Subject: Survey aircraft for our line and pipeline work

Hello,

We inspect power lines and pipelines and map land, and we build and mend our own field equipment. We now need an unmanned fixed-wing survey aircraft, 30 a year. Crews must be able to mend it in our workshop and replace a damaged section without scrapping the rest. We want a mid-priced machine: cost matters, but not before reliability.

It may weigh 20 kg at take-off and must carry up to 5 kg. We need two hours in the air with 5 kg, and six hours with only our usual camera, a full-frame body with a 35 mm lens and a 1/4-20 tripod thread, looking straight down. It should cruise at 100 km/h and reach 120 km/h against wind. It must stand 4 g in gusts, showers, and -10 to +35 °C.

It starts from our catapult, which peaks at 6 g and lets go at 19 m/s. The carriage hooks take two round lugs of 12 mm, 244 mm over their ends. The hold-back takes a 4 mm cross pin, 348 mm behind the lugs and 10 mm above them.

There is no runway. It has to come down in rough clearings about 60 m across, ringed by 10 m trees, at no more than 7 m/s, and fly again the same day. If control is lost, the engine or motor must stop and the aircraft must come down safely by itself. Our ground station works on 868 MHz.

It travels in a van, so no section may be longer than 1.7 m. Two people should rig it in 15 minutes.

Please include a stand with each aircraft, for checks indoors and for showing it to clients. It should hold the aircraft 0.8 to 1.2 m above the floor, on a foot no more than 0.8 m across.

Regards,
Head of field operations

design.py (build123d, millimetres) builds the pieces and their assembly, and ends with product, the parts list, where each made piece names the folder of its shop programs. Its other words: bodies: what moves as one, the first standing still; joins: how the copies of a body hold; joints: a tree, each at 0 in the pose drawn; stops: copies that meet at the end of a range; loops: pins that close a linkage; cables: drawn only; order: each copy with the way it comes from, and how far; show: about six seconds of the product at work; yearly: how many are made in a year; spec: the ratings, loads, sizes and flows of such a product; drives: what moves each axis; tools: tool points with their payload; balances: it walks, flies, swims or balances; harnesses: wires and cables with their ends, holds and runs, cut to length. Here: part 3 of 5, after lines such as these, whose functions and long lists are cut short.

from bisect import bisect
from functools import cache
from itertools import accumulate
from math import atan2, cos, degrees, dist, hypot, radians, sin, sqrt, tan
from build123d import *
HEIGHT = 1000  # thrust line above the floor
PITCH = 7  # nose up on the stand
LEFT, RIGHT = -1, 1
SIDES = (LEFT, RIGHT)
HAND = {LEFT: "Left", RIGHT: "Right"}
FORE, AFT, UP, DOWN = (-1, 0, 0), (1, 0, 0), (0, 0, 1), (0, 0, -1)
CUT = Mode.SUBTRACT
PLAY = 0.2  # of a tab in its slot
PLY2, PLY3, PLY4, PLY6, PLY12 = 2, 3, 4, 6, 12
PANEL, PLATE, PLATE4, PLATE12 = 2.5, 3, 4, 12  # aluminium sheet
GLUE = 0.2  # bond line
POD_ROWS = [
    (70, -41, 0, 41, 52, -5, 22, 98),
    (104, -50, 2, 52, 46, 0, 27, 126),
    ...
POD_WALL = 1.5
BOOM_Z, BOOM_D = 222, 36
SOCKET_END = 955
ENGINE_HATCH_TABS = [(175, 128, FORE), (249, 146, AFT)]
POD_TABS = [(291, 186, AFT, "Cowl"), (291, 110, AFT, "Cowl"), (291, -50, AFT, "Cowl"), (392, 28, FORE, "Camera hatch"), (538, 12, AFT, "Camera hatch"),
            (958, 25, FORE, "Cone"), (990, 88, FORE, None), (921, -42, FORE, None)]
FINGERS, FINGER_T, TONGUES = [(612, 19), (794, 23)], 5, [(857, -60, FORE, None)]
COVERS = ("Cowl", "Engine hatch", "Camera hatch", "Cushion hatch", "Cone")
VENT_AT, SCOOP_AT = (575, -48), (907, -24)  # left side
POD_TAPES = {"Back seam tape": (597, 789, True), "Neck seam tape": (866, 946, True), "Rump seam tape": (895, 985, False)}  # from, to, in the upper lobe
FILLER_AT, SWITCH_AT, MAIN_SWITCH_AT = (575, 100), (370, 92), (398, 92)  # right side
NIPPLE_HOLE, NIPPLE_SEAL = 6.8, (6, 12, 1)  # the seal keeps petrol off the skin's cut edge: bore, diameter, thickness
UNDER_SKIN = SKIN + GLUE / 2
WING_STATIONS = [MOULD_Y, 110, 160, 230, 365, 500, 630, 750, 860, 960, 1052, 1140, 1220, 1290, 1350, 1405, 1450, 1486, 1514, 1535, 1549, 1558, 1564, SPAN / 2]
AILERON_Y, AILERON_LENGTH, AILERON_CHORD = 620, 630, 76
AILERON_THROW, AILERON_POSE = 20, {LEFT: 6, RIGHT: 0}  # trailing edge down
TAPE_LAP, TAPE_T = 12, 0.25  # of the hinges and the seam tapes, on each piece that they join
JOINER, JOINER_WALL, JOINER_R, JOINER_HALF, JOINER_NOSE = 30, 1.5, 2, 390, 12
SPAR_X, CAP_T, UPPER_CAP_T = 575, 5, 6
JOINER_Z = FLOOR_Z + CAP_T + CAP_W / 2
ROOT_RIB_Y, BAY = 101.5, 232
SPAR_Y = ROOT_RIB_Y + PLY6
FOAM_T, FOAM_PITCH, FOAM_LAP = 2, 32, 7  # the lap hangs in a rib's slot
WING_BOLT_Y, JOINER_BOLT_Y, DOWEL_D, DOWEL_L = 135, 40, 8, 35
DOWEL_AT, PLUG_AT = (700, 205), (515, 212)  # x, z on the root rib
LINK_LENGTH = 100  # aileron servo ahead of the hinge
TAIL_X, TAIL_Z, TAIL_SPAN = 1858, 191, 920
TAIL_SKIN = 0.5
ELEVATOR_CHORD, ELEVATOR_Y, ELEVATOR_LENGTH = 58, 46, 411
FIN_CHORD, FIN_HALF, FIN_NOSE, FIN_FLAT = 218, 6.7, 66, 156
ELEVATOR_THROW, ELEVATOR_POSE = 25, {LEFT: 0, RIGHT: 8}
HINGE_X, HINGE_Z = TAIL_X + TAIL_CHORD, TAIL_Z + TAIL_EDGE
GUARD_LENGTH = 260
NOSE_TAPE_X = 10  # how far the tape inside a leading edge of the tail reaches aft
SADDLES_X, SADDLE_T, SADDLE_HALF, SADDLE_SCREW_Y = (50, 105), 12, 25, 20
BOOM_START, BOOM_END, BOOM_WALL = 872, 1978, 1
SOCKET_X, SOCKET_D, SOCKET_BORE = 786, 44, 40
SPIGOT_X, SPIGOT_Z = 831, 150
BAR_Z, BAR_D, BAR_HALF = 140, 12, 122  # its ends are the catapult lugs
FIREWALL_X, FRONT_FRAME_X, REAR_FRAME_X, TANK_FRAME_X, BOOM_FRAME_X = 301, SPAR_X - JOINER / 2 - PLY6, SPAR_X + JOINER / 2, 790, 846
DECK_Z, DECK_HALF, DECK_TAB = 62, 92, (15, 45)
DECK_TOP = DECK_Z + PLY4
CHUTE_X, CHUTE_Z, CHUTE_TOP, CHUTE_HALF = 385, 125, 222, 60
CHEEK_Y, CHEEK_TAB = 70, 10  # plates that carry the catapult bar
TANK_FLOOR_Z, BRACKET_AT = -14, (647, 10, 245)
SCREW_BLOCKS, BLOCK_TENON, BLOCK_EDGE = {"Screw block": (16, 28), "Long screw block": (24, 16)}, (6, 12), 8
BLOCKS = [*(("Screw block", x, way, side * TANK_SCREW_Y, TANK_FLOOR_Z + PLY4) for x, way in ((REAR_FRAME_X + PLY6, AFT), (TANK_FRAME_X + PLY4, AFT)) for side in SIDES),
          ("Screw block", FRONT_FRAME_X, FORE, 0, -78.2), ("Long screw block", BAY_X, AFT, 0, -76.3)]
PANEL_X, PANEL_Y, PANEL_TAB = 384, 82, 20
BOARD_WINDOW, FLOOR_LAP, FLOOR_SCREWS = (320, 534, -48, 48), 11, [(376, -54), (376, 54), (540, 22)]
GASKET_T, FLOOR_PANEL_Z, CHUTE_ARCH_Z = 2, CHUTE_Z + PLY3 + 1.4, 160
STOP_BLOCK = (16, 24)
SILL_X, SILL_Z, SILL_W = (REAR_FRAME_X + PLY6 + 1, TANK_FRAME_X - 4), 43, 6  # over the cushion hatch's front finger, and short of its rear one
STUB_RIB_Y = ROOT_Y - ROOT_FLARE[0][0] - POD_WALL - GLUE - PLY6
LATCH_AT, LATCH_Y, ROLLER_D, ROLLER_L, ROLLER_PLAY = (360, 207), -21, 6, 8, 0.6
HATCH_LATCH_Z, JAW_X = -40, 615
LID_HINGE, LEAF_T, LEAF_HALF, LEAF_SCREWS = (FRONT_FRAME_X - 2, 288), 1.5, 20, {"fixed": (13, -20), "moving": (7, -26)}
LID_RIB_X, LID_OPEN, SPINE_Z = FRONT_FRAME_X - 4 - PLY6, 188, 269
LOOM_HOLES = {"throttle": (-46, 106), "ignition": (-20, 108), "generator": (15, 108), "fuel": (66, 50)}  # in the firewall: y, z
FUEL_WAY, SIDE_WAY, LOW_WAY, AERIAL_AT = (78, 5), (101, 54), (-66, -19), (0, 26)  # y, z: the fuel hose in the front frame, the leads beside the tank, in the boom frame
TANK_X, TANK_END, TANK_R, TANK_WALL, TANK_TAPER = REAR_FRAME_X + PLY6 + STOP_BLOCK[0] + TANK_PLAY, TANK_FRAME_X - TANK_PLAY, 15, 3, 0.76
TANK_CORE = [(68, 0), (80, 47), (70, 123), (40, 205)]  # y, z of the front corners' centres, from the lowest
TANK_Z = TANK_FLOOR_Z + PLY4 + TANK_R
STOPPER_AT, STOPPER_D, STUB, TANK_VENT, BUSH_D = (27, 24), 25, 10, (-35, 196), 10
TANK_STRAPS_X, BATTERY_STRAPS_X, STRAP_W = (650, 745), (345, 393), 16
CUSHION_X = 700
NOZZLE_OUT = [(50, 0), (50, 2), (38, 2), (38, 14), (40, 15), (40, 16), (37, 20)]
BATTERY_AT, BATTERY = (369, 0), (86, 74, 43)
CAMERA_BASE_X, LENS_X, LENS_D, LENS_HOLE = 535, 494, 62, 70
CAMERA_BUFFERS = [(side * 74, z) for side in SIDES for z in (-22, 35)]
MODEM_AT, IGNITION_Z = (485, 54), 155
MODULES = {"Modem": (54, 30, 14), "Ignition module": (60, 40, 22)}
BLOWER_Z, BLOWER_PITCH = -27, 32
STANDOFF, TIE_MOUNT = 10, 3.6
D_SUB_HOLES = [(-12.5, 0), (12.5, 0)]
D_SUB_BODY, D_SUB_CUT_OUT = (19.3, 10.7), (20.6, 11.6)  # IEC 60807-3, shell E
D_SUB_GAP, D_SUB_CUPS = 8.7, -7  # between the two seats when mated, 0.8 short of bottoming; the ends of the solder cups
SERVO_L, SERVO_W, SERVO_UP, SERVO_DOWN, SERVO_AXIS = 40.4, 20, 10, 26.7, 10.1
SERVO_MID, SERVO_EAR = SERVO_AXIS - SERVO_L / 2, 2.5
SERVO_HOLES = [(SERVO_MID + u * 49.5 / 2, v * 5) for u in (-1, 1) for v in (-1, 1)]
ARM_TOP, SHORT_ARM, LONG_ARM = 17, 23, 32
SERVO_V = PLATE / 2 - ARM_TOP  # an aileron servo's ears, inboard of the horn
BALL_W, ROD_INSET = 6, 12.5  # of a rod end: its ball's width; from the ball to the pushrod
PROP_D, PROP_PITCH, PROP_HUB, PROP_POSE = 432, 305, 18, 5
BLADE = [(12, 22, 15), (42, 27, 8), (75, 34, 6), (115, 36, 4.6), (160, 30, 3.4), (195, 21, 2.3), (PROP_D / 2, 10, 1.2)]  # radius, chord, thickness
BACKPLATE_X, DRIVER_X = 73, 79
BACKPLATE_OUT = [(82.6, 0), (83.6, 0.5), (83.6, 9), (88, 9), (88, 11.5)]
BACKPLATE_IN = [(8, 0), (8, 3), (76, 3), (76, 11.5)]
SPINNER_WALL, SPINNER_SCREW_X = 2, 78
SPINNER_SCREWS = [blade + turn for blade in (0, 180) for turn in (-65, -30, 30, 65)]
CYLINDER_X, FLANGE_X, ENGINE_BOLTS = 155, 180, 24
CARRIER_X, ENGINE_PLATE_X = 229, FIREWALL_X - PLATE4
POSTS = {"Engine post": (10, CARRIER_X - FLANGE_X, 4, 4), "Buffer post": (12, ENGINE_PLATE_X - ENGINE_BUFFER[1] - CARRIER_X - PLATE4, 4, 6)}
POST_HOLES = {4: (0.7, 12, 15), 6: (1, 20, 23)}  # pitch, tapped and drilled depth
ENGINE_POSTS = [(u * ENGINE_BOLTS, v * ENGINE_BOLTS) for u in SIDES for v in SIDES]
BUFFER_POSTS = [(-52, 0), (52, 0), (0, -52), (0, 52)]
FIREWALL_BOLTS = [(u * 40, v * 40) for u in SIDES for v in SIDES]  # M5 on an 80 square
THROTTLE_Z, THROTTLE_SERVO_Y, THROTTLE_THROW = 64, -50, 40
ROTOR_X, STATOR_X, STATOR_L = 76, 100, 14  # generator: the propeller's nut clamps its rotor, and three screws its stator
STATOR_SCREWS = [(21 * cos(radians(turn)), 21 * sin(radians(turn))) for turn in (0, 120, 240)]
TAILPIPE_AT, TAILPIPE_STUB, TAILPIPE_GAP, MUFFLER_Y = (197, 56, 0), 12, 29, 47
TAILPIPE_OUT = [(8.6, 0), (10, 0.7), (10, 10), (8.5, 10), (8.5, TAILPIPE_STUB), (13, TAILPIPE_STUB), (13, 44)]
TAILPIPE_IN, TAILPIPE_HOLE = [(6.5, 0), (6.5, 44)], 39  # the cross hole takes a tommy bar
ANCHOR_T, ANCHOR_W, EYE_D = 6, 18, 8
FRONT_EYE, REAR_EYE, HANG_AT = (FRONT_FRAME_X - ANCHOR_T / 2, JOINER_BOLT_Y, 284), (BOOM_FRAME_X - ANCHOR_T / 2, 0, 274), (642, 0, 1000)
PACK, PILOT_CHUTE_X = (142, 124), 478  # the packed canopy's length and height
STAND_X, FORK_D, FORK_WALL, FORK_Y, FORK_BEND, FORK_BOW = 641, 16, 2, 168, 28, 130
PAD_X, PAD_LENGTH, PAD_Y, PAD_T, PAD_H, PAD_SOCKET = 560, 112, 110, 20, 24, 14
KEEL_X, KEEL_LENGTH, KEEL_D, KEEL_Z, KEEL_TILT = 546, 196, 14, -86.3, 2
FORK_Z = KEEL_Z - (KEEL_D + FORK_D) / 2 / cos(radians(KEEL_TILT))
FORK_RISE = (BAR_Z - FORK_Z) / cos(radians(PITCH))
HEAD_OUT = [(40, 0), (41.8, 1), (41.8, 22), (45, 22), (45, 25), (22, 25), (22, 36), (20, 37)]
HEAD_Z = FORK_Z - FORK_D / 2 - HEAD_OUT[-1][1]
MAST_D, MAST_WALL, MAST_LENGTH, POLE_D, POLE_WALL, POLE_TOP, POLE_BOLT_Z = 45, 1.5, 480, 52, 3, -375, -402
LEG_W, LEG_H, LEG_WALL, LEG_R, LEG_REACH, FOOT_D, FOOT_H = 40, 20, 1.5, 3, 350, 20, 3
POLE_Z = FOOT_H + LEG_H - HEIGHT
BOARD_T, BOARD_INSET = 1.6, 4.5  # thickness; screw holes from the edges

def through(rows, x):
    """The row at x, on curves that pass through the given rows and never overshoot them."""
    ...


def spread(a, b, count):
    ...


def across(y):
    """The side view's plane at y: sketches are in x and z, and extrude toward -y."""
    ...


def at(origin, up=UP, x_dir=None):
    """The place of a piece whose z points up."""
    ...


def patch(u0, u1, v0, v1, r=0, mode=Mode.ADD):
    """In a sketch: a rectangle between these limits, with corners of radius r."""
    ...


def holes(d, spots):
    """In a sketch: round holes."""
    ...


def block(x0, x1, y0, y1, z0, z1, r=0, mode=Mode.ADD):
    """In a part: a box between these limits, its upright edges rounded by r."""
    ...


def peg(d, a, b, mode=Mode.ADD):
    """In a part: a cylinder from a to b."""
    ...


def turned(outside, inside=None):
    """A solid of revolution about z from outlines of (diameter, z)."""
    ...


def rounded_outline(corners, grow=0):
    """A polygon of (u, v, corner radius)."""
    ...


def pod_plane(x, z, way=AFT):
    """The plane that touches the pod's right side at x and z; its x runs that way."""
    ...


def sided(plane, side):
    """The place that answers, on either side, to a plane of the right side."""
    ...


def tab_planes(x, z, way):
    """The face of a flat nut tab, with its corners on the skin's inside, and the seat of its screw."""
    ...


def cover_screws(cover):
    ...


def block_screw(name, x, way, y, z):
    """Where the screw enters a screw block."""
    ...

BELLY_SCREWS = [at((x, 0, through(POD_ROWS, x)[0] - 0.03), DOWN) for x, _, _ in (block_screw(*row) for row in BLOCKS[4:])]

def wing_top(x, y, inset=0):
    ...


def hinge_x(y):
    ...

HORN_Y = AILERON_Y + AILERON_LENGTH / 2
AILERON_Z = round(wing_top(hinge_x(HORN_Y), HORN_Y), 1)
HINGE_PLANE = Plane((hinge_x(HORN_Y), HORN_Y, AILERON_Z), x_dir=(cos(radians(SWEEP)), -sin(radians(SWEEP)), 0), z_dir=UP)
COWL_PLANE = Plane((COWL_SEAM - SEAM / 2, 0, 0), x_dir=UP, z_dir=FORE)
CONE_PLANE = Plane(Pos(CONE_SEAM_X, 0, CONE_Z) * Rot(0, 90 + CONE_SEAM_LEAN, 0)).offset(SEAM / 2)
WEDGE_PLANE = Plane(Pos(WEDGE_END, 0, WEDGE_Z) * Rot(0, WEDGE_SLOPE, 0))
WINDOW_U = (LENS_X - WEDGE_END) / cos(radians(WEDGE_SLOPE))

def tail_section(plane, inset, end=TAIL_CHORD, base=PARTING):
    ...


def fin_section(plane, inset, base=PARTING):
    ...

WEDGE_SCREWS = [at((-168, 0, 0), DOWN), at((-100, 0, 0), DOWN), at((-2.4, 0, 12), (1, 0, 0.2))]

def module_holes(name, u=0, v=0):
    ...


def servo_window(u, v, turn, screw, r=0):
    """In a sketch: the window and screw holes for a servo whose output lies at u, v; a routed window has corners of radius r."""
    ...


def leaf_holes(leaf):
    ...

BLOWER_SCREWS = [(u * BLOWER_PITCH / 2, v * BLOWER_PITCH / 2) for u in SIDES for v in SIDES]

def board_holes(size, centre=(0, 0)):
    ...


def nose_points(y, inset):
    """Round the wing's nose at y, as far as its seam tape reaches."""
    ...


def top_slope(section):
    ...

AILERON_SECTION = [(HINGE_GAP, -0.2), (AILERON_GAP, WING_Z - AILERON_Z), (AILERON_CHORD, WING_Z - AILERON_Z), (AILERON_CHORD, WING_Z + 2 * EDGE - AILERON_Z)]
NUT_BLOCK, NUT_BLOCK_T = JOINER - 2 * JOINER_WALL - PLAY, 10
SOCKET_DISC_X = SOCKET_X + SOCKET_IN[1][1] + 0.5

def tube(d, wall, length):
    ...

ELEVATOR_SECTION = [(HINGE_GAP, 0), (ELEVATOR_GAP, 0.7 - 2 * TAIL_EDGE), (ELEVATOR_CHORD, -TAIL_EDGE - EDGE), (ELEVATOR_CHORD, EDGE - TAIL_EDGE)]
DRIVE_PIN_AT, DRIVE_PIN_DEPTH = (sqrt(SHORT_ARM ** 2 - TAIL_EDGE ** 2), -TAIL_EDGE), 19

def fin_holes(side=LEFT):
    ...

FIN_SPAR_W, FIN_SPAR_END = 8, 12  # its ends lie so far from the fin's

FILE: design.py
def make_fin_rib(tip):
    """The ribs at the tips run the whole chord and back the seams there; the others stand behind the spar."""
    start, thickness = (NOSE_TAPE_X + 1, 2 * FOAM_T) if tip else (fin_holes()[0][0] + FIN_SPAR_W / 2, FOAM_T)
    with BuildPart() as rib:
        with BuildSketch():
            add(fin_section(Plane.XY, TAIL_SKIN + GLUE / 2, base=-0.2))
            mirror(about=Plane.XZ)
            patch(start, FIN_CHORD - 10, -20, 20, mode=Mode.INTERSECT)
        extrude(amount=thickness)
    return rib.part


# ================================================================ engine mount

def make_backplate():
    with BuildPart() as plate:
        add(turned(BACKPLATE_OUT, BACKPLATE_IN))
        for turn in SPINNER_SCREWS:
            peg(2.5, *((Rot(0, 0, turn) * Pos(r, 0, SPINNER_SCREW_X - BACKPLATE_X)).position for r in (35, 45)), CUT)
    return plate.part


def post_outline(name):
    d, length = POSTS[name][:2]
    return [(d - 1, 0), (d, 0.5), (d, length - 0.5), (d - 1, length)]


def make_post(name):
    _, length, front, rear = POSTS[name]
    with BuildPart() as post:
        add(turned(post_outline(name)))
        for size, end, way in ((front, 0, 1), (rear, length, -1)):
            pitch, tapped, drilled = POST_HOLES[size]
            peg(size, (0, 0, end), (0, 0, end + way * tapped), CUT)
            peg(size - pitch, (0, 0, end), (0, 0, end + way * drilled), CUT)
    return post.part


def make_engine_carrier():
    """It shakes with the engine, so the corner beside the servo is cut back along the cowl."""
    with BuildPart() as carrier:
        with BuildSketch():
            add(rounded_outline([(0, -65, 9), (65, 0, 9), (5, 61, 9), (-34, 61, 5), (-34, 105, 5), (-60.5, 105, 5), (-65, 88, 9), (-65, 0, 9)]))
            holes(4.5, ENGINE_POSTS + BUFFER_POSTS)
            holes(42, [(0, 0)])
            holes(8, [(0, THROTTLE_Z - SHORT_ARM)])  # for the key to the throttle lever's screw
            servo_window(THROTTLE_SERVO_Y, THROTTLE_Z, -90, 3)
        extrude(amount=PLATE4)
    return carrier.part


def make_engine_plate():
    with BuildPart() as plate:
        with BuildSketch():
            Circle(65)
            holes(80, [(0, 0)])
            holes(6.6, BUFFER_POSTS)
            holes(5.5, FIREWALL_BOLTS)
        extrude(amount=PLATE4)
    return plate.part


def make_camera_plate():
    (y, low), (_, high) = CAMERA_BUFFERS[2:]
    half = [(y + 9, low - 8, 8), (y + 9, low + 6, 5), (52, (low + high) / 2, 15), (y + 9, high - 6, 5), (y + 9, high + 8, 8)]
    with BuildPart() as plate:
        with BuildSketch():
            add(rounded_outline([(0, -26, 40), *half, (0, 38, 40), *[(-u, v, r) for u, v, r in half[::-1]]]))
            holes(4.5, CAMERA_BUFFERS)
            holes(6.6, [(0, 0)])  # for the 1/4-20 tripod screw
            for side in SIDES:
                patch(side * 14, side * 46, low + 7, high - 7, 10, CUT)
        extrude(amount=PLATE4)
    return plate.part


def make_tailpipe():
    with BuildPart() as pipe:
        add(turned(TAILPIPE_OUT, TAILPIPE_IN))
        peg(3, (-10, 0, TAILPIPE_HOLE), (10, 0, TAILPIPE_HOLE), CUT)
    return pipe.part


def make_front_anchor():
    """A strap from a joiner bolt up the front frame, on which it leans when the canopy opens."""
    rise = FRONT_EYE[2] - JOINER_Z
    with BuildPart() as anchor:
        with BuildSketch():
            with Locations((0, rise / 2)):
                SlotCenterToCenter(rise, ANCHOR_W, rotation=90)
            holes(5.5, [(0, 0)])
            holes(EYE_D, [(0, rise)])
        extrude(amount=ANCHOR_T)
    return anchor.part


def make_rear_anchor():
    """A ring round the boom's socket, against the boom frame."""
    rise = REAR_EYE[2] - BOOM_Z
    with BuildPart() as anchor:
        with BuildSketch() as face:
            Circle(SOCKET_D / 2 + 5)
            with Locations((0, rise / 2)):
                SlotCenterToCenter(rise, ANCHOR_W, rotation=90)
            fillet([v for v in face.vertices() if 1 < v.Y < rise - 1], 8)
            holes(SOCKET_D + PLAY, [(0, 0)])
            holes(EYE_D, [(0, rise)])
        extrude(amount=ANCHOR_T)
    return anchor.part


def make_board(size):
    with BuildPart() as board:
        with BuildSketch():
            Rectangle(*size)
            holes(3.2, board_holes(size))
        extrude(amount=BOARD_T)
    return board.part


# ================================================================ display stand

FORK_TIP = PAD_Y + PAD_T - PAD_SOCKET


def make_stand_fork():
    with BuildPart() as fork:
        with BuildLine() as path:
            FilletPolyline((-FORK_TIP, FORK_RISE), (-FORK_Y, FORK_RISE), (-FORK_Y, 0), (FORK_Y, 0), (FORK_Y, FORK_RISE), (FORK_TIP, FORK_RISE), radius=[FORK_BEND, FORK_BOW, FORK_BOW, FORK_BEND])
        with BuildSketch(Plane((-FORK_TIP, FORK_RISE, 0), z_dir=FORE)):
            Circle(FORK_D / 2)
            Circle(FORK_D / 2 - FORK_WALL, mode=CUT)
        sweep(path=path.line)
    return fork.part


def make_stand_pad(side):
    """A catapult lug lies in its pocket."""
    socket = STAND_X - FORK_RISE * sin(radians(PITCH)) - PAD_X
    with BuildPart() as pad:
        block(0, PAD_LENGTH, -PAD_H / 2, PAD_H / 2, 0, PAD_T, 3)
        chamfer(pad.faces().sort_by(Axis.Z)[-1].edges(), 2)
        peg(FORK_D + PLAY, (socket, 0, PAD_T), (socket, 0, PAD_T - PAD_SOCKET - GLUE), CUT)
        with BuildSketch():
            with Locations((SPAR_X - PAD_X, -side * PAD_H / 2)):
                SlotOverall(PAD_H + BAR_D, BAR_D + 0.4, rotation=90)
        extrude(amount=BAR_HALF - PAD_Y + 0.5, mode=CUT)
    return pad.part


def make_stand_keel():
    return turned([(KEEL_D, 0), (KEEL_D, KEEL_LENGTH)])


def make_stand_head():
    return turned(HEAD_OUT)


MAST_Z = HEAD_Z + HEAD_OUT[2][1] - MAST_LENGTH


def make_stand_mast():
    with BuildPart() as mast:
        add(tube(MAST_D, MAST_WALL, MAST_LENGTH))
        peg(6.6, (-40, 0, POLE_BOLT_Z - MAST_Z), (40, 0, POLE_BOLT_Z - MAST_Z), CUT)
    return mast.part


def make_stand_pole():
    with BuildPart() as pole:
        add(tube(POLE_D, POLE_WALL, POLE_TOP - POLE_Z))
        peg(6.6, (-40, 0, POLE_BOLT_Z - POLE_Z), (40, 0, POLE_BOLT_Z - POLE_Z), CUT)
    return pole.part


def make_stand_leg(start):
    """An arm of the cross foot, from so far off the pole's axis."""
    with BuildPart() as leg:
        with BuildSketch(Plane.XY.offset(start)):
            RectangleRounded(LEG_W, LEG_H, LEG_R)
            offset(amount=-LEG_WALL, mode=CUT)
        extrude(amount=LEG_REACH - start)
    return leg.part


# ================================================================ bought parts

def make_screw(d, length, head="cap"):
    """ISO 4762 cap, ISO 7380 button or pan head; the shank points to -z."""
    across_head, high = {"cap": ({3: 5.5, 4: 7, 5: 8.5, 6: 10}.get(d, 1.6 * d), d), "button": (1.9 * d, 0.55 * d), "pan": (1.9 * d, 0.8 * d)}[head]
    crown = [(across_head, 0.9 * high), (0.9 * across_head, high)] if head == "cap" else [(across_head, 0.2 * high), (0.85 * across_head, 0.6 * high), (0.5 * across_head, high)]
    with BuildPart() as screw:
        add(turned([(0.77 * d, -length), (d, 0.12 * d - length), (d, 0), (across_head, 0), *crown]))
        with BuildSketch(Plane.XY.offset(high)):
            RegularPolygon(0.4 * d, 6)
        extrude(amount=-0.55 * high, mode=CUT)
    return screw.part


def make_hexagon(bore, flats, high):
    """A nut or a standoff."""
    with BuildPart() as nut:
        with BuildSketch():
            RegularPolygon(flats / 2, 6, major_radius=False)
            holes(bore, [(0, 0)])
        extrude(amount=high)
    return nut.part


def make_ring(bore, d, high):
    return tube(d, (d - bore) / 2, high)


def make_lock_nut(bore, flats, high, top):
    with BuildPart() as nut:
        add(make_hexagon(bore, flats, high))
        add(turned([(0.94 * flats, high), (0.8 * flats, top)], [(bore, high), (bore, top)]))
    return nut.part


def make_pin(d, length, edge=0.8):
    return turned([(d - 2 * edge, 0), (d, edge), (d, length - edge), (d - 2 * edge, length)])


def make_rod(length):
    return turned([(3, -length), (3, 0)])


def make_servo():
    with BuildPart() as case:
        block(SERVO_AXIS - SERVO_L, SERVO_AXIS, -SERVO_W / 2, SERVO_W / 2, -SERVO_DOWN, SERVO_UP, 1)
        with BuildSketch():
            patch(SERVO_MID - 27.25, SERVO_MID + 27.25, -SERVO_W / 2, SERVO_W / 2, 1.6)
            holes(3.2, SERVO_HOLES)
        extrude(amount=SERVO_EAR)
        peg(13, (0, 0, SERVO_UP), (0, 0, SERVO_UP + 1.6))
        peg(10, (-8, 0, SERVO_UP), (-8, 0, SERVO_UP + 1.6))
        peg(6, (0, 0, 2), (0, 0, ARM_TOP), CUT)
    return case.part


def make_servo_output():
    """The shaft with its spline of 25 teeth."""
    return turned([(5.9, 2.1), (5.9, ARM_TOP - 1.5)])


def make_servo_arm(reach):
    """With the head of the screw that holds it on the spline."""
    with BuildPart() as arm:
        peg(10, (0, 0, SERVO_UP + 2), (0, 0, ARM_TOP))
        with BuildSketch(Plane.XY.offset(ARM_TOP)):
            with Locations((reach / 2, 0)):
                SlotCenterToCenter(reach, 7)
            holes(3, [(reach, 0)])
        extrude(amount=-3)
        peg(5.5, (0, 0, ARM_TOP), (0, 0, ARM_TOP + 0.8))
        peg(5.9, (0, 0, 0), (0, 0, ARM_TOP - 1.5), CUT)
    return arm.part


def make_rod_end():
    with BuildPart() as eye:
        Cylinder(6, 4.5)
        peg(5.6, (4.5, 0, 0), (21, 0, 0))
        with BuildSketch(Plane.YZ.offset(18)):
            RegularPolygon(3.5, 6, major_radius=False)
        extrude(amount=3)
        peg(3, (11, 0, 0), (21, 0, 0), CUT)
        Sphere(4, mode=CUT)
    return eye.part


def make_rod_end_ball():
    with BuildPart() as ball:
        Sphere(3.97)
        Box(10, 10, BALL_W, mode=Mode.INTERSECT)
        Cylinder(1.52, 10, mode=CUT)
    return ball.part


def make_buffer(d, high, size, stud):
    """Rubber between two steel plates, each with a stud."""
    return turned([(size, -stud), (size, 0), (d, 0), (d, 1.5), (d - 1.5, high / 2), (d, high - 1.5), (d, high), (size, high), (size, high + stud)])


def make_set_screw(d, length):
    with BuildPart() as screw:
        add(turned([(0.77 * d, -length), (d, 0.12 * d - length), (d, 0)]))
        with BuildSketch():
            RegularPolygon(d / 4, 6, major_radius=False)
        extrude(amount=-d, mode=CUT)
    return screw.part


def make_tube_plug():
    with BuildPart() as plug:
        block(-LEG_W / 2, LEG_W / 2, -LEG_H / 2, LEG_H / 2, 0, 5, LEG_R)
        fillet(plug.faces().sort_by(Axis.Z)[-1].edges(), 2)
        for inset, z0, z1, mode in ((1.2, -13, 0, Mode.ADD), *((0, -3 * k, 1 - 3 * k, Mode.ADD) for k in (1, 2, 3, 4)), (2.8, -13, 0, CUT)):  # sleeve, ribs, hollow
            u, v = (size / 2 - LEG_WALL - inset for size in (LEG_W, LEG_H))
            block(-u, u, -v, v, z0, z1, LEG_R - LEG_WALL, mode)
    return plug.part


def make_rubber_foot():
    return turned([(0.84 * FOOT_D, -FOOT_H), (FOOT_D, 0)])


PLUG_CAP, FUEL_INLET, HALL_LEAD, GENERATOR_LEAD = (198, 0, 122), (207, -7, 75), (123, -24, -9), (STATOR_X + STATOR_L, -25, 6)
LEVER_X = CARRIER_X - ARM_TOP - BALL_W


def make_engine_case():
    x, seat = CYLINDER_X, STATOR_X + STATOR_L
    with BuildPart() as engine:
        add(turned([(34.4, 93), (35.98, 93.8), (35.98, x - 20)]).moved(at((0, 0, 0), AFT)))  # bearing housing, turned as the stator's pilot
        peg(40, (seat, 0, 0), (x - 20, 0, 0))  # the stator's shoulder
        peg(52, (x - 24, 0, 0), (FLANGE_X, 0, 0))  # crankcase
        with BuildSketch(Plane.YZ.offset(FLANGE_X)):
            RectangleRounded(2 * ENGINE_BOLTS + 11, 2 * ENGINE_BOLTS + 11, 5)
            holes(4.5, ENGINE_POSTS)
        extrude(amount=-5)
        peg(40, (x, 0, 0), (x, 0, 94))
        for z in range(42, 94, 5):
            peg(52, (x, 0, z), (x, 0, z + 1.6))
        block(x - 23, x + 23, -23, 23, 94, 112, 12)  # head
        block(117, 135, -15, 15, 10, 32, 4)  # cam box
        for side in SIDES:
            block(x - 28, x + 8, side * 4, side * 18, 108, 122, 6)  # rocker cover
            peg(5, (123, side * 9, 30), (131, side * 11, 110))  # pushrod tube
        peg(13, (x + 14, 0, 105), (x + 30, 0, PLUG_CAP[2]))
        peg(12, (x + 24, 0, PLUG_CAP[2]), PLUG_CAP)
        block(183, 201, -11, 21, THROTTLE_Z - 11, THROTTLE_Z + 16, 3)  # carburettor
        peg(15, (192, 0, THROTTLE_Z - 22), (192, 0, 103))
        peg(12, (x + 20, 0, 96), (192, 0, 96))
        peg(9, (192, 0, THROTTLE_Z - 22), (192, 0, THROTTLE_Z - 6), CUT)
        peg(5.1, (186, 0, THROTTLE_Z), (202, 0, THROTTLE_Z), CUT)
        peg(3.5, (200, *FUEL_INLET[1:]), FUEL_INLET)
        block(118, HALL_LEAD[0], -24, -12, -13, -5)  # Hall sensor
        peg(15.06, (92, 0, 0), (DRIVER_X + 60.1, 0, 0), CUT)
        for y, z in STATOR_SCREWS:
            peg(8, (seat, y, z), (seat + 9, y, z))
            peg(3, (seat, y, z), (seat + 8, y, z), CUT)
    return engine.part


def make_crankshaft():
    """Along z from the drive washer's face; its nose is M8 x 1.25."""
    return turned([(7, -38), (8, -37.5), (8, -21), (7.95, -21), (7.95, 0), (34, 0), (35, 0.5), (35, 13), (15, 13), (15, 60)])


def make_throttle_lever():
    """Along z, forward from the lever's rear face."""
    with BuildPart() as lever:
        with BuildSketch():
            with Locations((SHORT_ARM / 2, 0)):
                SlotCenterToCenter(SHORT_ARM, 8)
            holes(3, [(SHORT_ARM, 0)])
        extrude(amount=3)
        peg(5, (0, 0, 0), (0, 0, LEVER_X - 186.1))
    return lever.part


def make_muffler():
    (x, y, z), port = TAILPIPE_AT, (CYLINDER_X + 8, 23, 102)
    with BuildPart() as muffler:
        peg(28, (x, MUFFLER_Y, z - 10), (x, MUFFLER_Y, 64))
        fillet(muffler.edges().filter_by(GeomType.CIRCLE), 4)
        peg(15, (x, MUFFLER_Y, z), (x, y + TAILPIPE_STUB, z))
        with BuildLine() as header:
            FilletPolyline(port, (port[0], 30, port[2]), (x - 4, 32, 96), (x, MUFFLER_Y, 72), (x, MUFFLER_Y, 60), radius=6.5)
        with BuildSketch(Plane(port, z_dir=(0, 1, 0))):
            Circle(5)
        sweep(path=header.line)
        peg(10, (x, y - 2, z), (x, y + TAILPIPE_STUB, z), CUT)
    return muffler.part


def make_generator_stator():
    with BuildPart() as stator:
        with BuildSketch():
            Circle(29)
            with PolarLocations(29, 18, 5):
                Rectangle(10, 2, mode=CUT)
            holes(36, [(0, 0)])
            holes(3.2, STATOR_SCREWS)
        extrude(amount=STATOR_L)
    return stator.part


def make_generator_rotor():
    """Its hub is centred on the drive washer, and its web lies between that and the backplate."""
    return turned([(38, 0), (39, 0.5), (39, 13), (68, 13), (68, 37)], [(8.2, 0), (8.2, 3), (35.03, 3), (35.03, 15.2), (36.6, 16), (59, 16), (59, 36.2), (60.6, 37)])


def make_propeller():
    """17 x 12 inches; z points aft."""
    with BuildPart() as blade:
        for r, chord, thick in BLADE:
            with BuildSketch(Plane.YZ.offset(r)):
                Ellipse(chord / 2, thick / 2, rotation=min(degrees(atan2(PROP_PITCH, radians(360) * r)), 32))
        loft()
    with BuildPart() as propeller:
        Cylinder(19, PROP_HUB)
        with PolarLocations(0, 2):
            add(blade.part)
        Cylinder(4.05, PROP_HUB, mode=CUT)
    return propeller.part


def make_module(name):
    """A cased unit with a screw flange at each end."""
    length, width, high = MODULES[name]
    with BuildPart() as module:
        block(-length / 2, length / 2, -width / 2, width / 2, 0, high, 3)
        chamfer(module.faces().sort_by(Axis.Z)[-1].edges(), 1)
        with BuildSketch():
            RectangleRounded(length + 16, 12, 3)
            holes(3.4, module_holes(name))
        extrude(amount=2)
    return module.part


CAMERA_PORT = (-74, 46, 6)


def make_camera():
    """From its 1/4-20 tripod socket; it lies on its face, lens down."""
    lens = LENS_X - CAMERA_BASE_X
    with BuildPart() as camera:
        block(CAMERA_PORT[0], 0, -63, 63, -22, 22, 8)
        block(-94, -70, -20, 20, -16, 26, 6)
        block(-70, -2, -63, -38, -40, -20, 9)
        peg(LENS_D, (lens, 0, -20), (lens, 0, -88))
        peg(LENS_D + 3, (lens, 0, -36), (lens, 0, -56))
        peg(LENS_D - 12, (lens, 0, -85), (lens, 0, -88), CUT)
        peg(6.35, (0, 0, 0), (-8, 0, 0), CUT)
    return camera.part


def make_battery():
    with BuildPart() as battery:
        Box(*BATTERY)
        fillet(battery.edges().filter_by(Axis.Y), 9)
    return battery.part


def make_battery_strap():
    with BuildPart() as strap:
        with BuildSketch(Plane.YZ):
            patch(-BATTERY[1] / 2 - 1, BATTERY[1] / 2 + 1, -BATTERY[2] - 1, PLY4 + 1, 1)
            patch(-BATTERY[1] / 2, BATTERY[1] / 2, -BATTERY[2], PLY4, mode=CUT)
        extrude(amount=STRAP_W / 2, both=True)
    return strap.part


def make_tank_strap(k):
    """It runs round the tank and under its floor."""
    x = TANK_STRAPS_X[k] - TANK_X
    with BuildPart() as strap:
        for grow, mode in ((1.5, Mode.ADD), (0, CUT)):
            for u in (x - STRAP_W / 2, x + STRAP_W / 2):
                rate = (1 - TANK_TAPER) / (TANK_END - TANK_X - 2 * TANK_R)
                size = 1 - rate * (u - TANK_R)
                half = [(y * size + 0.3, z * size + TANK_R * (hypot(1, z * rate) - 1)) for y, z in TANK_CORE]
                half.insert(0, (half[0][0] - 2, -PLY4))
                with BuildSketch(Plane.YZ.offset(u)):
                    Polygon(half + [(-y, z) for y, z in half[::-1]], align=None)
                    offset(amount=TANK_R + grow)
            loft(ruled=True, mode=mode)
    return strap.part


def make_tank_stopper():
    """From the tank's front face: the bung as its screw swells it, the feed and filler stubs, and the pickup, whose felt filter lies on the floor."""
    with BuildPart() as stopper:
        add(turned([(31, -3), (31, 0), (STOPPER_D + 1.6, 0), (STOPPER_D + 1.6, TANK_WALL), (STOPPER_D + 3, 5), (STOPPER_D, 10)]).moved(at((0, 0, 0), AFT)))
        for z in (-6, 6):
            peg(3.5, (-2, 0, z), (-STUB, 0, z))
        y, floor = -STOPPER_AT[0], TANK_Z - TANK_R + TANK_WALL - STOPPER_AT[1] + 6
        peg(5, (8, 0, -6), (124, y, floor))
        peg(12, (120, y, floor), (144, y, floor))
    return stopper.part


def make_hose_clip():
    """An ear clamp, with the end of the hose that it squeezes on the barb"""
    with BuildPart() as clip:
        with BuildSketch():
            Circle(3)
            patch(2, 5, -1.2, 1.2, 0.5)
            holes(3.5, [(0, 0)])
        extrude(amount=-4)
    return clip.part


def make_vent_elbow():
    """Its barbed bush swells in the tank's wall under z = 0; the hose goes on along x."""
    with BuildPart() as elbow:
        add(turned([(BUSH_D - 1, -7), (BUSH_D + 1.6, -TANK_WALL - 0.3), (BUSH_D + 0.8, -TANK_WALL - 0.3), (BUSH_D + 0.8, 0), (14, 0), (14, 2), (6, 2), (6, 11)]))
        peg(3.5, (0, 0, 8), (9, 0, 8))
        peg(2.5, (0, 0, -7), (0, 0, 9.5), CUT)
        peg(2, (0, 0, 8), (9, 0, 8), CUT)
    return elbow.part


def make_nipple(flange):
    """A bulkhead hose nipple: its flange stands on z = 0, the hose goes on at either end."""
    return turned([(3.5, -14), (3.5, -8), (6, -8), (6, 0), (flange, 0), (flange, 1.5), (3.5, 1.5), (3.5, 5)], [(2, -14), (2, 5)])


def make_parachute():
    length, high = PACK
    with BuildPart() as pack:
        with BuildSketch(Plane.YZ):
            add(rounded_outline([(3 - CHUTE_HALF, 0, 6), (CHUTE_HALF - 3, 0, 6), (CHUTE_HALF - 3, high, 36), (3 - CHUTE_HALF, high, 36)]))
        extrude(amount=length)
        fillet([edge for face in pack.faces().filter_by(Plane.YZ) for edge in face.edges()], 5)
    return pack.part


PACK_TOP = FLOOR_PANEL_Z + PLY2 + PACK[1]


def make_pilot_chute():
    """Folded round its spring, which the shut lid holds down. It jumps into the slipstream, and draws out the pack and takes the lid along."""
    return make_pin(70, SPINE_Z - PACK_TOP, 3)


def make_ground_release():
    """It hangs between bridle and canopy; the opening shock arms it, and it lets go when the load comes off."""
    with BuildPart() as release:
        with BuildSketch():
            SlotOverall(72, 14, rotation=90)
            holes(6, [(0, end * 29) for end in SIDES])
        extrude(amount=6)
        block(-7, 7, -21, 21, 0, 22, 3)
    return release.part


def make_cushion():
    """Folded, from the middle of the patch by which it hangs; a second patch keeps the hatch under it as a skid, and its sleeve reaches the blower."""
    with BuildPart() as pack:
        with BuildSketch(Plane.YZ.offset(-70)):
            add(rounded_outline([(-56, -2.5, 6), (-56, -50, 38), (56, -50, 38), (56, -2.5, 6)]))
        extrude(amount=188)
        block(-20, 16, -40, 40, -4, 0, 4)
        block(-20, 16, -12, 12, through(POD_ROWS, CUSHION_X)[0] + POD_WALL - TANK_FLOOR_Z, -45, 4)
        sleeve = [(38, 4), *NOZZLE_OUT[3:], (37, 30)]
        add(turned([(d + 1.6, z) for d, z in sleeve], sleeve).moved(at((BOOM_FRAME_X - CUSHION_X, 0, BLOWER_Z - TANK_FLOOR_Z), FORE)))
    return pack.part


def make_blower():
    with BuildPart() as blower:
        with BuildSketch():
            RectangleRounded(40, 40, 4)
            holes(2.8, BLOWER_SCREWS)
        extrude(amount=4)
        peg(39, (0, 0, 0), (0, 0, 28))
        peg(36, (0, 0, 0), (0, 0, 28), CUT)
        peg(20, (0, 0, 2), (0, 0, 27))
        with PolarLocations(13.9, 5):
            with Locations(Location((0, 0, 15), (35, 0, 0))):
                Box(9, 1, 14)
    return blower.part


def make_aerial():
    """An upright dipole on a stem, whose stud passes the frame and ends in an SMA socket."""
    with BuildPart() as aerial:
        add(turned([(6.35, -14), (6.35, 0), (11, 0), (11, 12), (7, 18), (7, 60)]))
        peg(9, (0, -10, 60), (0, 10, 60))
        peg(3, (0, -76, 60), (0, 76, 60))
    return aerial.part


def make_safety_switch():
    """The panel's face is z = 0."""
    with BuildPart() as switch:
        block(-6.6, 6.6, -4, 4, -9.7 - PANEL, -PANEL)
        block(-5, 5, -0.4, 0.4, -14 - PANEL, -9.7 - PANEL)
        peg(6, (0, 0, -PANEL), (0, 0, 9 - PANEL))
        peg(3, (0, 0, 0), (0, 0, 19.5 - PANEL))
    return switch.part


def make_main_switch():
    """A round rocker; the panel's face is z = 0."""
    with BuildPart() as switch:
        add(turned([(19.7, -14), (19.7, 0), (23, 0), (23, 1), (21, 2), (16.6, 2), (15, 4)]))
        with BuildSketch(Plane.XZ):  # sprung wings
            Polygon((-9.6, -13), (9.6, -13), (10.7, -PANEL), (-10.7, -PANEL), align=None)
        extrude(amount=2.5, both=True)
        for side in SIDES:
            block(-2.4, 2.4, side * 3.1, side * 3.9, -22, -14)
    return switch.part


def make_d_sub(plug):
    """Nine poles; the flange lies on z = 0."""
    with BuildPart() as half:
        with BuildSketch():
            RectangleRounded(30.8, 12.5, 1.5)
            holes(3, D_SUB_HOLES)
        extrude(amount=1)
        shell = [(-7.2, -3.9, 2.4), (7.2, -3.9, 2.4), (8.6, 3.9, 2.4), (-8.6, 3.9, 2.4)]
        with BuildSketch(Plane.XY.offset(1)):
            if plug:
                add(rounded_outline(shell, 0.5), rotation=180)
                add(rounded_outline(shell, 0.1), rotation=180, mode=CUT)
            else:
                add(rounded_outline(shell))
        extrude(amount=5.9)
        with BuildSketch():
            RectangleRounded(*D_SUB_BODY, 2.5)
        extrude(amount=-4)
        block(-6.5, 6.5, -2, 2, D_SUB_CUPS, -4)
    return half.part

def make_hinge_leaf(leaf):
    """Half of the lid's spring hinge, about y. The fixed half carries the pin; the other is a hook, which slides off aft once the lid is thrown back."""
    way = 1 if leaf == "fixed" else -1
    with BuildPart() as half:
        block(way * (2 - LEAF_T), way * 2, -LEAF_HALF, LEAF_HALF, -32, -4.3)
        for a, b in ((-LEAF_HALF, -10.1), (10.1, LEAF_HALF)) if way > 0 else ((-10, 10),):
            peg(8, (0, a, 0), (0, b, 0))
            block(way * (2 - LEAF_T), way * 2, a, b, -5, -2)
        peg(3 if way > 0 else 3.1, (0, -LEAF_HALF, 0), (0, LEAF_HALF, 0), Mode.ADD if way > 0 else CUT)
        if way < 0:
            block(0, 5, -LEAF_HALF, LEAF_HALF, -1.55, 1.55, mode=CUT)
        for name, (y, drop) in LEAF_SCREWS.items():
            for side in SIDES:
                peg(2.6 if name == leaf else 5.5, (-3, side * y, drop), (3, side * y, drop), CUT)
    return half.part


def make_edge_guard():
    """Rubber trim on the tailplane's leading edge, under the boom."""
    with BuildPart() as guard:
        with BuildSketch(Plane.XZ):
            for inset, mode in ((-1, Mode.ADD), (-0.05, CUT)):
                half = tail_section(Plane.XY, inset, base=-0.5)
                add([half, half.mirror(Plane.XZ)], mode=mode)
            patch(30, 200, -20, 20, mode=CUT)
        extrude(amount=GUARD_LENGTH, both=True)
        block(-20, 22, -GUARD_LENGTH / 2, GUARD_LENGTH / 2, -20, 20, 10, Mode.INTERSECT)
    return guard.part


def hinge_section(plane, front, section, pose):
    """Two tapes sewn together along their middle. Their four leaves lie on the fixed top, which rises to front, on the moving top, and on both faces of the V."""
    turn = lambda u, v: Vector(u, v).rotate(Axis.Z, -pose)
    corner, low, tail = (turn(*section[k]) for k in (0, 1, -1))
    top, bevel = ((p - corner).normalized() for p in (tail, low))
    up, aft = Vector(0, TAPE_T), Vector(TAPE_T, 0)
    upper = [Vector(p) for p in front] + [corner, corner + top * TAPE_LAP]
    lower = [corner + bevel * TAPE_LAP, corner + bevel * TAPE_LAP - aft, corner + bevel - aft, (TAPE_T, -1), (TAPE_T, -TAPE_LAP), (0, -TAPE_LAP)]
    return Face(Wire.make_polygon([plane.from_local_coords(p) for p in [*(p + up for p in upper), *upper[:1:-1], *lower, *upper[1::-1]]]))


def make_aileron_tape(side):
    sections = []
    for v in spread(-AILERON_LENGTH / 2, AILERON_LENGTH / 2, 8):
        front = [(u, wing_top(hinge_x(HORN_Y + v) + u, HORN_Y + v) - AILERON_Z + 0.05) for u in (-TAPE_LAP, 0)]
        sections.append(hinge_section(across(side * v), front, AILERON_SECTION, AILERON_POSE[side]))
    with BuildPart() as tape:
        loft(sections, ruled=True)
    return tape.part


def make_elevator_tape(side):
    with BuildPart() as tape:
        extrude(hinge_section(Plane.XZ, [(-TAPE_LAP, 1.9), (0, 0.1)], ELEVATOR_SECTION, ELEVATOR_POSE[side]), amount=ELEVATOR_LENGTH / 2 - 2, both=True)
    return tape.part


def tape_section(plane, outer, inner):
    """A strip between two smooth curves."""
    curves = [Edge.make_spline([plane.from_local_coords(p) for p in line], parameters=list(range(len(line)))) for line in (outer, inner)]
    return Face(Wire([*curves, *(Edge.make_line(curves[0] @ end, curves[1] @ end) for end in (0, 1))]))


def make_nose_tape(side):
    """Cured on the lower skin first, it is the flange over which the upper skin closes."""
    with BuildPart() as tape:
        loft([tape_section(across(side * y), nose_points(y, UNDER_SKIN), nose_points(y, UNDER_SKIN + TAPE_T)) for y in (ROOT_RIB_Y, *WING_STATIONS[2:-4])])
    return tape.part


def make_tail_tape(section, length):
    """The same flange in a leading edge of the tail."""
    with BuildPart() as tape:
        with BuildSketch(Plane.XZ):
            for inset, mode in ((TAIL_SKIN, Mode.ADD), (TAIL_SKIN + TAPE_T, CUT)):
                half = section(Plane.XY, inset, base=-0.5)
                add([half, half.mirror(Plane.XZ)], mode=mode)
            patch(NOSE_TAPE_X, 300, -20, 20, mode=CUT)
        extrude(amount=length / 2, both=True)
    return tape.part


def make_pod_tape(name):
    """The same flange on the left pod half, where the seam runs free between the frames."""
    start, end, upper = POD_TAPES[name]
    sections = []
    for x in spread(start, end, 6):
        belly, waist, half, _, _, r, top = through(POD_ROWS, x)
        crown, r = (top, r) if upper else (2 * waist - belly, half ** 2 / (waist - belly))
        lines = [[(y, crown - r + sqrt((r - inset) ** 2 - y * y)) for y in spread(-TAPE_LAP, TAPE_LAP, 5)] for inset in (POD_WALL, POD_WALL + TAPE_T)]
        sections.append(tape_section(Plane.YZ.offset(x), *lines))
    with BuildPart() as tape:
        loft(sections)
    return tape.part


def make_gnss_receiver():
    with BuildPart() as receiver:
        block(-18, 18, -18, 18, 0, 14, 4)
    return receiver.part


def make_air_data_probe():
    """A pitot-static tube with its sensors, hanging from a flange at z = 0."""
    with BuildPart() as probe:
        peg(26, (0, 0, -2), (0, 0, 0))
        peg(7.8, (0, 0, -40), (0, 0, 1))
        add(turned([(3, -80), (6, -76), (6, -32), (13, -20), (13, 12), (4, 26)]).moved(at((0, 0, -40), AFT)))
    return probe.part


def make_tie_mount():
    with BuildPart() as mount:
        block(-6.25, 6.25, -6.25, 6.25, 0, 1.2, 1.5)
        block(-3, 3, -2, 2, 0, TIE_MOUNT)
        block(-1.6, 1.6, -3, 3, 1.2, TIE_MOUNT - 1, mode=CUT)
    return mount.part


# ================================================================ where each copy stands; left ones come first

UPRIGHT = Pos(STAND_X, 0, FORK_Z) * Rot(0, -PITCH, 0) * Pos(-STAND_X, 0, -FORK_Z)  # the stand, seen from the aircraft
AIR = Pos(0, 0, HEIGHT) * UPRIGHT.inverse()
HERE = Location()
TAIL = Pos(TAIL_X, 0, TAIL_Z)


def frame(x, y=0, z=0):
    """The place of a piece that is drawn in y and z."""
    return Plane.YZ.offset(x).location * Pos(y, z)


def pair(y, thickness, x=0, z=0):
    """Left and right place of a plate that is drawn in x and z, with its inner face at y."""
    return [across(face).location * Pos(x, z) for face in (-y, y + thickness)]


def spanwise_pair(x, thickness):
    """Left and right place of a web that is drawn in y and z for the right wing, with its front face at x."""
    return [frame(x + thickness) * Rot(0, 180, 0), frame(x)]


def outward(side, x, y, z, x_dir=AFT):
    """The place of a piece whose z points away from the middle plane."""
    return at((x, side * y, z), (0, side, 0), x_dir)


def fixings(places, spots, z=0):
    """Screws through these holes of each piece, with their heads at z."""
    return [place * Pos(u, v, z) for place in places for u, v in spots]


def far_side(screws, grip):
    """Washers or nuts on these screws."""
    return [screw * Pos(0, 0, -grip) * Rot(180, 0, 0) for screw in screws]


def link(a, b):
    """The two rod ends of a link between two balls."""
    return [at(p.position, Plane(a).z_dir, q.position - p.position) for p, q in ((a, b), (b, a))]


HINGES = {side: sided(HINGE_PLANE, side) for side in SIDES}
AILERONS = {side: HINGES[side] * Rot(0, AILERON_POSE[side], 0) for side in SIDES}
ELEVATORS = {side: Pos(HINGE_X, 0, HINGE_Z) * Rot(0, ELEVATOR_POSE[side], 0) for side in SIDES}
# left and right aileron, left and right elevator, throttle, the lid's latch, the cushion hatch's latch
SERVOS = [*(HINGES[side] * outward(side, -LINK_LENGTH, SERVO_V, 0) for side in SIDES), *(outward(side, HINGE_X, SADDLE_HALF + PLATE, HINGE_Z, UP) for side in SIDES),
          at((CARRIER_X, THROTTLE_SERVO_Y, THROTTLE_Z), FORE, DOWN), outward(RIGHT, LATCH_AT[0], LATCH_Y, LATCH_AT[1], UP),
          frame(REAR_FRAME_X + PLY6, 0, HATCH_LATCH_Z) * Rot(0, 0, 180)]
ARM_TURNS = [*(side * (AILERON_POSE[side] - 90) for side in SIDES), *(side * (ELEVATOR_POSE[side] + 90 + top_slope([DRIVE_PIN_AT])) for side in SIDES), 0, 0, 90]
ARMS = [servo * Rot(0, 0, turn) for servo, turn in zip(SERVOS, ARM_TURNS)]
LEVER = at((LEVER_X, 0, THROTTLE_Z), FORE, DOWN)
BALLS = [*(ball for arm, side in zip(ARMS, SIDES) for ball in (arm * Pos(LONG_ARM, 0, ARM_TOP + BALL_W / 2), AILERONS[side] * outward(side, 0, (PLATE + BALL_W) / 2, LONG_ARM))),
         ARMS[4] * Pos(SHORT_ARM, 0, ARM_TOP + BALL_W / 2), *far_side([LEVER * Pos(SHORT_ARM, 0)], BALL_W / 2)]
ROD_ENDS = [end for a, b in zip(BALLS[::2], BALLS[1::2]) for end in link(a, b)]
RODS = [end * Pos(ROD_INSET, 0) * Rot(0, -90, 0) for end in ROD_ENDS[::2]]
SHAFT = frame(0) * Rot(0, 0, PROP_POSE)
JOINER_BOLTS = [at((FRONT_FRAME_X - ANCHOR_T, side * JOINER_BOLT_Y, JOINER_Z), FORE) for side in SIDES]
MOUNT_BOLTS = [at((ENGINE_PLATE_X, y, z), FORE) for y, z in FIREWALL_BOLTS]
FRAME_WASHERS = far_side(JOINER_BOLTS, ANCHOR_T + 2 * PLY6 + JOINER) + far_side(MOUNT_BOLTS, PLATE4 + PLY6)
UNITS = {"Modem": Pos(*MODEM_AT, DECK_TOP), "Ignition module": at((FIREWALL_X, 0, IGNITION_Z), FORE, (0, 1, 0))}
MODULE_SCREWS = [screw for name, place in UNITS.items() for screw in fixings([place], module_holes(name), 2)]
NUT_TABS = {
    **{f"{HAND[side]} {name}": [sided(tab_planes(x, z, way)[0].offset(-PLATE), side) for x, z, way, _ in tabs]
       for name, tabs in (("pod half", POD_TABS), ("tongue", TONGUES)) for side in SIDES},
    "Cowl": [tab_planes(*tab)[0].offset(-PLATE).location for tab in ENGINE_HATCH_TABS],
    "Chute floor": [at((*screw, CHUTE_Z - PLATE), UP, way) for screw, way in zip(FLOOR_SCREWS, (FORE, FORE, (0, 1, 0)))],
}
SOCKETS = [*(outward(side, PLUG_AT[0], STUB_RIB_Y + PLY6, PLUG_AT[1]) for side in SIDES), frame(SOCKET_DISC_X + PLY6, 0, BOOM_Z)]
PLUGS = far_side(SOCKETS, -D_SUB_GAP)
LID_PIN = Pos(LID_HINGE[0], 0, LID_HINGE[1])
BLOWER, AERIAL = frame(BOOM_FRAME_X + PLY6, 0, BLOWER_Z), frame(BOOM_FRAME_X + PLY6, *AERIAL_AT)
SWITCH, MAIN_SWITCH = (outward(RIGHT, x, PANEL_Y + PANEL, z) for x, z in (SWITCH_AT, MAIN_SWITCH_AT))
SEALS = [sided(pod_plane(*spot), side) for spot, side in ((VENT_AT, LEFT), (FILLER_AT, RIGHT))]
NIPPLES = [at((TANK_X, *TANK_VENT), FORE, DOWN), *fixings(SEALS, [(0, 0)], 0.8 * NIPPLE_SEAL[2])]
# The tips of the barbs for the feed, filler and vent hoses
BARBS = [("Tank stopper", at((TANK_X - STUB, STOPPER_AT[0], STOPPER_AT[1] - 6), FORE, (0, 1, 0))), ("Engine", at(FUEL_INLET, AFT, UP)),
         ("Tank stopper", at((TANK_X - STUB, STOPPER_AT[0], STOPPER_AT[1] + 6), FORE, (0, 1, 0))), ("Filler valve", *far_side(NIPPLES[2:], 14)),
         ("Vent elbow", NIPPLES[0] * at((9, 0, 8), AFT, (0, 1, 0))), ("Hose nipple", *far_side(NIPPLES[1:2], 14))]
REAR_SPAR = Plane((hinge_x(SPAR_Y), SPAR_Y, 0), x_dir=HINGE_PLANE.y_dir, z_dir=HINGE_PLANE.x_dir)
FIN_Y = TAIL_SPAN / 2 + FIN_HALF
POLE_BOLT = UPRIGHT * at((STAND_X - POLE_D / 2, 0, POLE_BOLT_Z), FORE)
LEGS = [UPRIGHT * Pos(STAND_X, 0, POLE_Z - LEG_H / 2) * Rot(0, 0, turn) * frame(0) for turn in (0, 180, 90, 270)]
BOOM = at((BOOM_START, 0, BOOM_Z), AFT, UP)
# Tie mounts: z stands off the face, x runs along the loom
TIES = {
    **{name: at((x, y, CHUTE_Z), DOWN, AFT) for name, x, y in (("throttle", 330, -55), ("latch", 396, -55), ("blower", 470, -56), ("tail", 543, -10))},
    **{f"{HAND[side]} wing": outward(side, PLUG_AT[0], CHUTE_HALF + PLY3, 160, UP) for side in SIDES},
    "vent": at((FRONT_FRAME_X + PLY6, -60, 14), AFT, DOWN),
    "hatch": at((FRONT_FRAME_X + PLY6, 0, 62), AFT, DOWN),
    "tail up": at((REAR_FRAME_X + PLY6, 60, 188), AFT, UP),
    "bracket": at(BRACKET_AT, DOWN, AFT),
    **{name: at((x, y, DECK_Z), DOWN, FORE) for name, x, y in (("feed", 444, 78), ("feed front", 335, LOOM_HOLES["fuel"][0]))},
}

PLACES = {
    "Cowl": [COWL_PLANE.location],
    "Cone": [CONE_PLANE.location],
    "Belly fairing": [WEDGE_PLANE.location],
    "Camera window": [WEDGE_PLANE.location * Pos(WINDOW_U, 0, POD_WALL)],
    "Air scoop": [sided(pod_plane(*SCOOP_AT), LEFT)],
    "Nut tab": [place for places in NUT_TABS.values() for place in places],
    "Hatch finger": [sided(pod_plane(x, z, UP).offset(-POD_WALL - 0.25), side) * across(PLATE12 / 2).location for side in SIDES for x, z in FINGERS],
    **{f"{cover} screw": cover_screws(cover) for cover in (*COVERS, "Lid")},
    "Lid nut": far_side(cover_screws("Lid"), POD_WALL + 0.2),
    "Belly screw": BELLY_SCREWS,
    "Wedge screw": [WEDGE_PLANE.location * screw for screw in WEDGE_SCREWS],
    "Firewall": [frame(FIREWALL_X)],
    "Firewall bung": [frame(FIREWALL_X, y, z) for y, z in LOOM_HOLES.values()],
    "Front frame": [frame(FRONT_FRAME_X)],
    "Rear frame": [frame(REAR_FRAME_X)],
    "Tank frame": [frame(TANK_FRAME_X)],
    "Boom frame": [frame(BOOM_FRAME_X)],
    "Socket ring": [frame(SOCKET_END - 2 - PLY6, 0, BOOM_Z)],
    "Hatch sill": [at((0, 0, SILL_Z + PLY6), DOWN, AFT), Pos(0, 0, SILL_Z)],
    "Deck": [Pos(0, 0, DECK_Z)],
    "Switch plate": pair(PANEL_Y, PANEL)[1:],
    "Stop block": [across(y + PLY12 / 2).location * Pos(x, z) for x, y, z in (
        *((BATTERY_AT[0] + end, 20, DECK_Z - STOP_BLOCK[1]) for end in (-BATTERY[0] / 2 - STOP_BLOCK[0], BATTERY[0] / 2)),
        (REAR_FRAME_X + PLY6, 4, 185))],
    **{name: [at((x, y, z), UP, way) * across(PLY12 / 2).location for kind, x, way, y, z in BLOCKS if kind == name] for name in SCREW_BLOCKS},
    "Floor gasket": [Pos(0, 0, CHUTE_Z + PLY3)],
    "Floor panel": [Pos(0, 0, FLOOR_PANEL_Z)],
    "Floor screw": fixings([HERE], FLOOR_SCREWS, FLOOR_PANEL_Z + PLY2),
    "Chute floor": [Pos(0, 0, CHUTE_Z)],
    "Chute side": pair(CHUTE_HALF, PLY3),
    "Chute wall": [frame(CHUTE_X)],
    "Latch plate": [across(LATCH_Y).location],
    "Bar cheek": pair(CHEEK_Y, PLY6, SPAR_X, BAR_Z),
    "Tank floor": [Pos(0, 0, TANK_FLOOR_Z)],
    "Tank floor screw": [at(block_screw(*row) - (0, 0, PLY4), DOWN) for row in BLOCKS[:4]],
    "Loom bracket": [Pos(0, 0, BRACKET_AT[2])],
    "Stub rib": pair(STUB_RIB_Y, PLY6),
    "Joiner": [Pos(SPAR_X, 0, JOINER_Z)],
    "Joiner nose": [outward(side, SPAR_X, JOINER_HALF, JOINER_Z) for side in SIDES],
    "Joiner nut": pair(WING_BOLT_Y - NUT_BLOCK_T / 2, NUT_BLOCK_T, SPAR_X, JOINER_Z + PLAY / 2),
    "Joiner spacer": pair(JOINER_BOLT_Y - PLY12 / 2, PLY12, SPAR_X, JOINER_Z),
    "Catapult bar": [outward(RIGHT, SPAR_X, -BAR_HALF, BAR_Z)],
    "Launch spigot": [at((SPIGOT_X, 0, SPIGOT_Z), AFT, UP)],
    "Spigot washer": [at((BOOM_FRAME_X, 0, SPIGOT_Z), FORE)],
    "Spigot nut": [at((BOOM_FRAME_X - 2.5, 0, SPIGOT_Z), FORE)],
    "Front anchor": [frame(FRONT_FRAME_X - ANCHOR_T, side * JOINER_BOLT_Y, JOINER_Z) for side in SIDES],
    "Rear anchor": [frame(BOOM_FRAME_X - ANCHOR_T, 0, BOOM_Z)],
    "Joiner bolt": JOINER_BOLTS,
    "Firewall bolt": MOUNT_BOLTS,
    "Frame washer": FRAME_WASHERS,
    "Frame nut": fixings(FRAME_WASHERS, [(0, 0)], 1),
    # recovery
    "Lid rib": [frame(LID_RIB_X)],
    "Lid spine": [across(PLATE / 2).location],
    "Fixed hinge leaf": [LID_PIN],
    "Moving hinge leaf": [LID_PIN],
    "Hinge screw": [*(at((FRONT_FRAME_X - LEAF_T, y, z), FORE) for y, z in leaf_holes("fixed")), *(at((LID_RIB_X + PLY6 + LEAF_T, y, z), AFT) for y, z in leaf_holes("moving"))],
    "Latch sleeve": fixings(ARMS[5:], [(SHORT_ARM, 0)], ARM_TOP),
    "Latch screw": fixings(ARMS[5:], [(SHORT_ARM, 0)], ARM_TOP + ROLLER_L),
    "Parachute": [Pos(CHUTE_X + PLY3, 0, FLOOR_PANEL_Z + PLY2)],
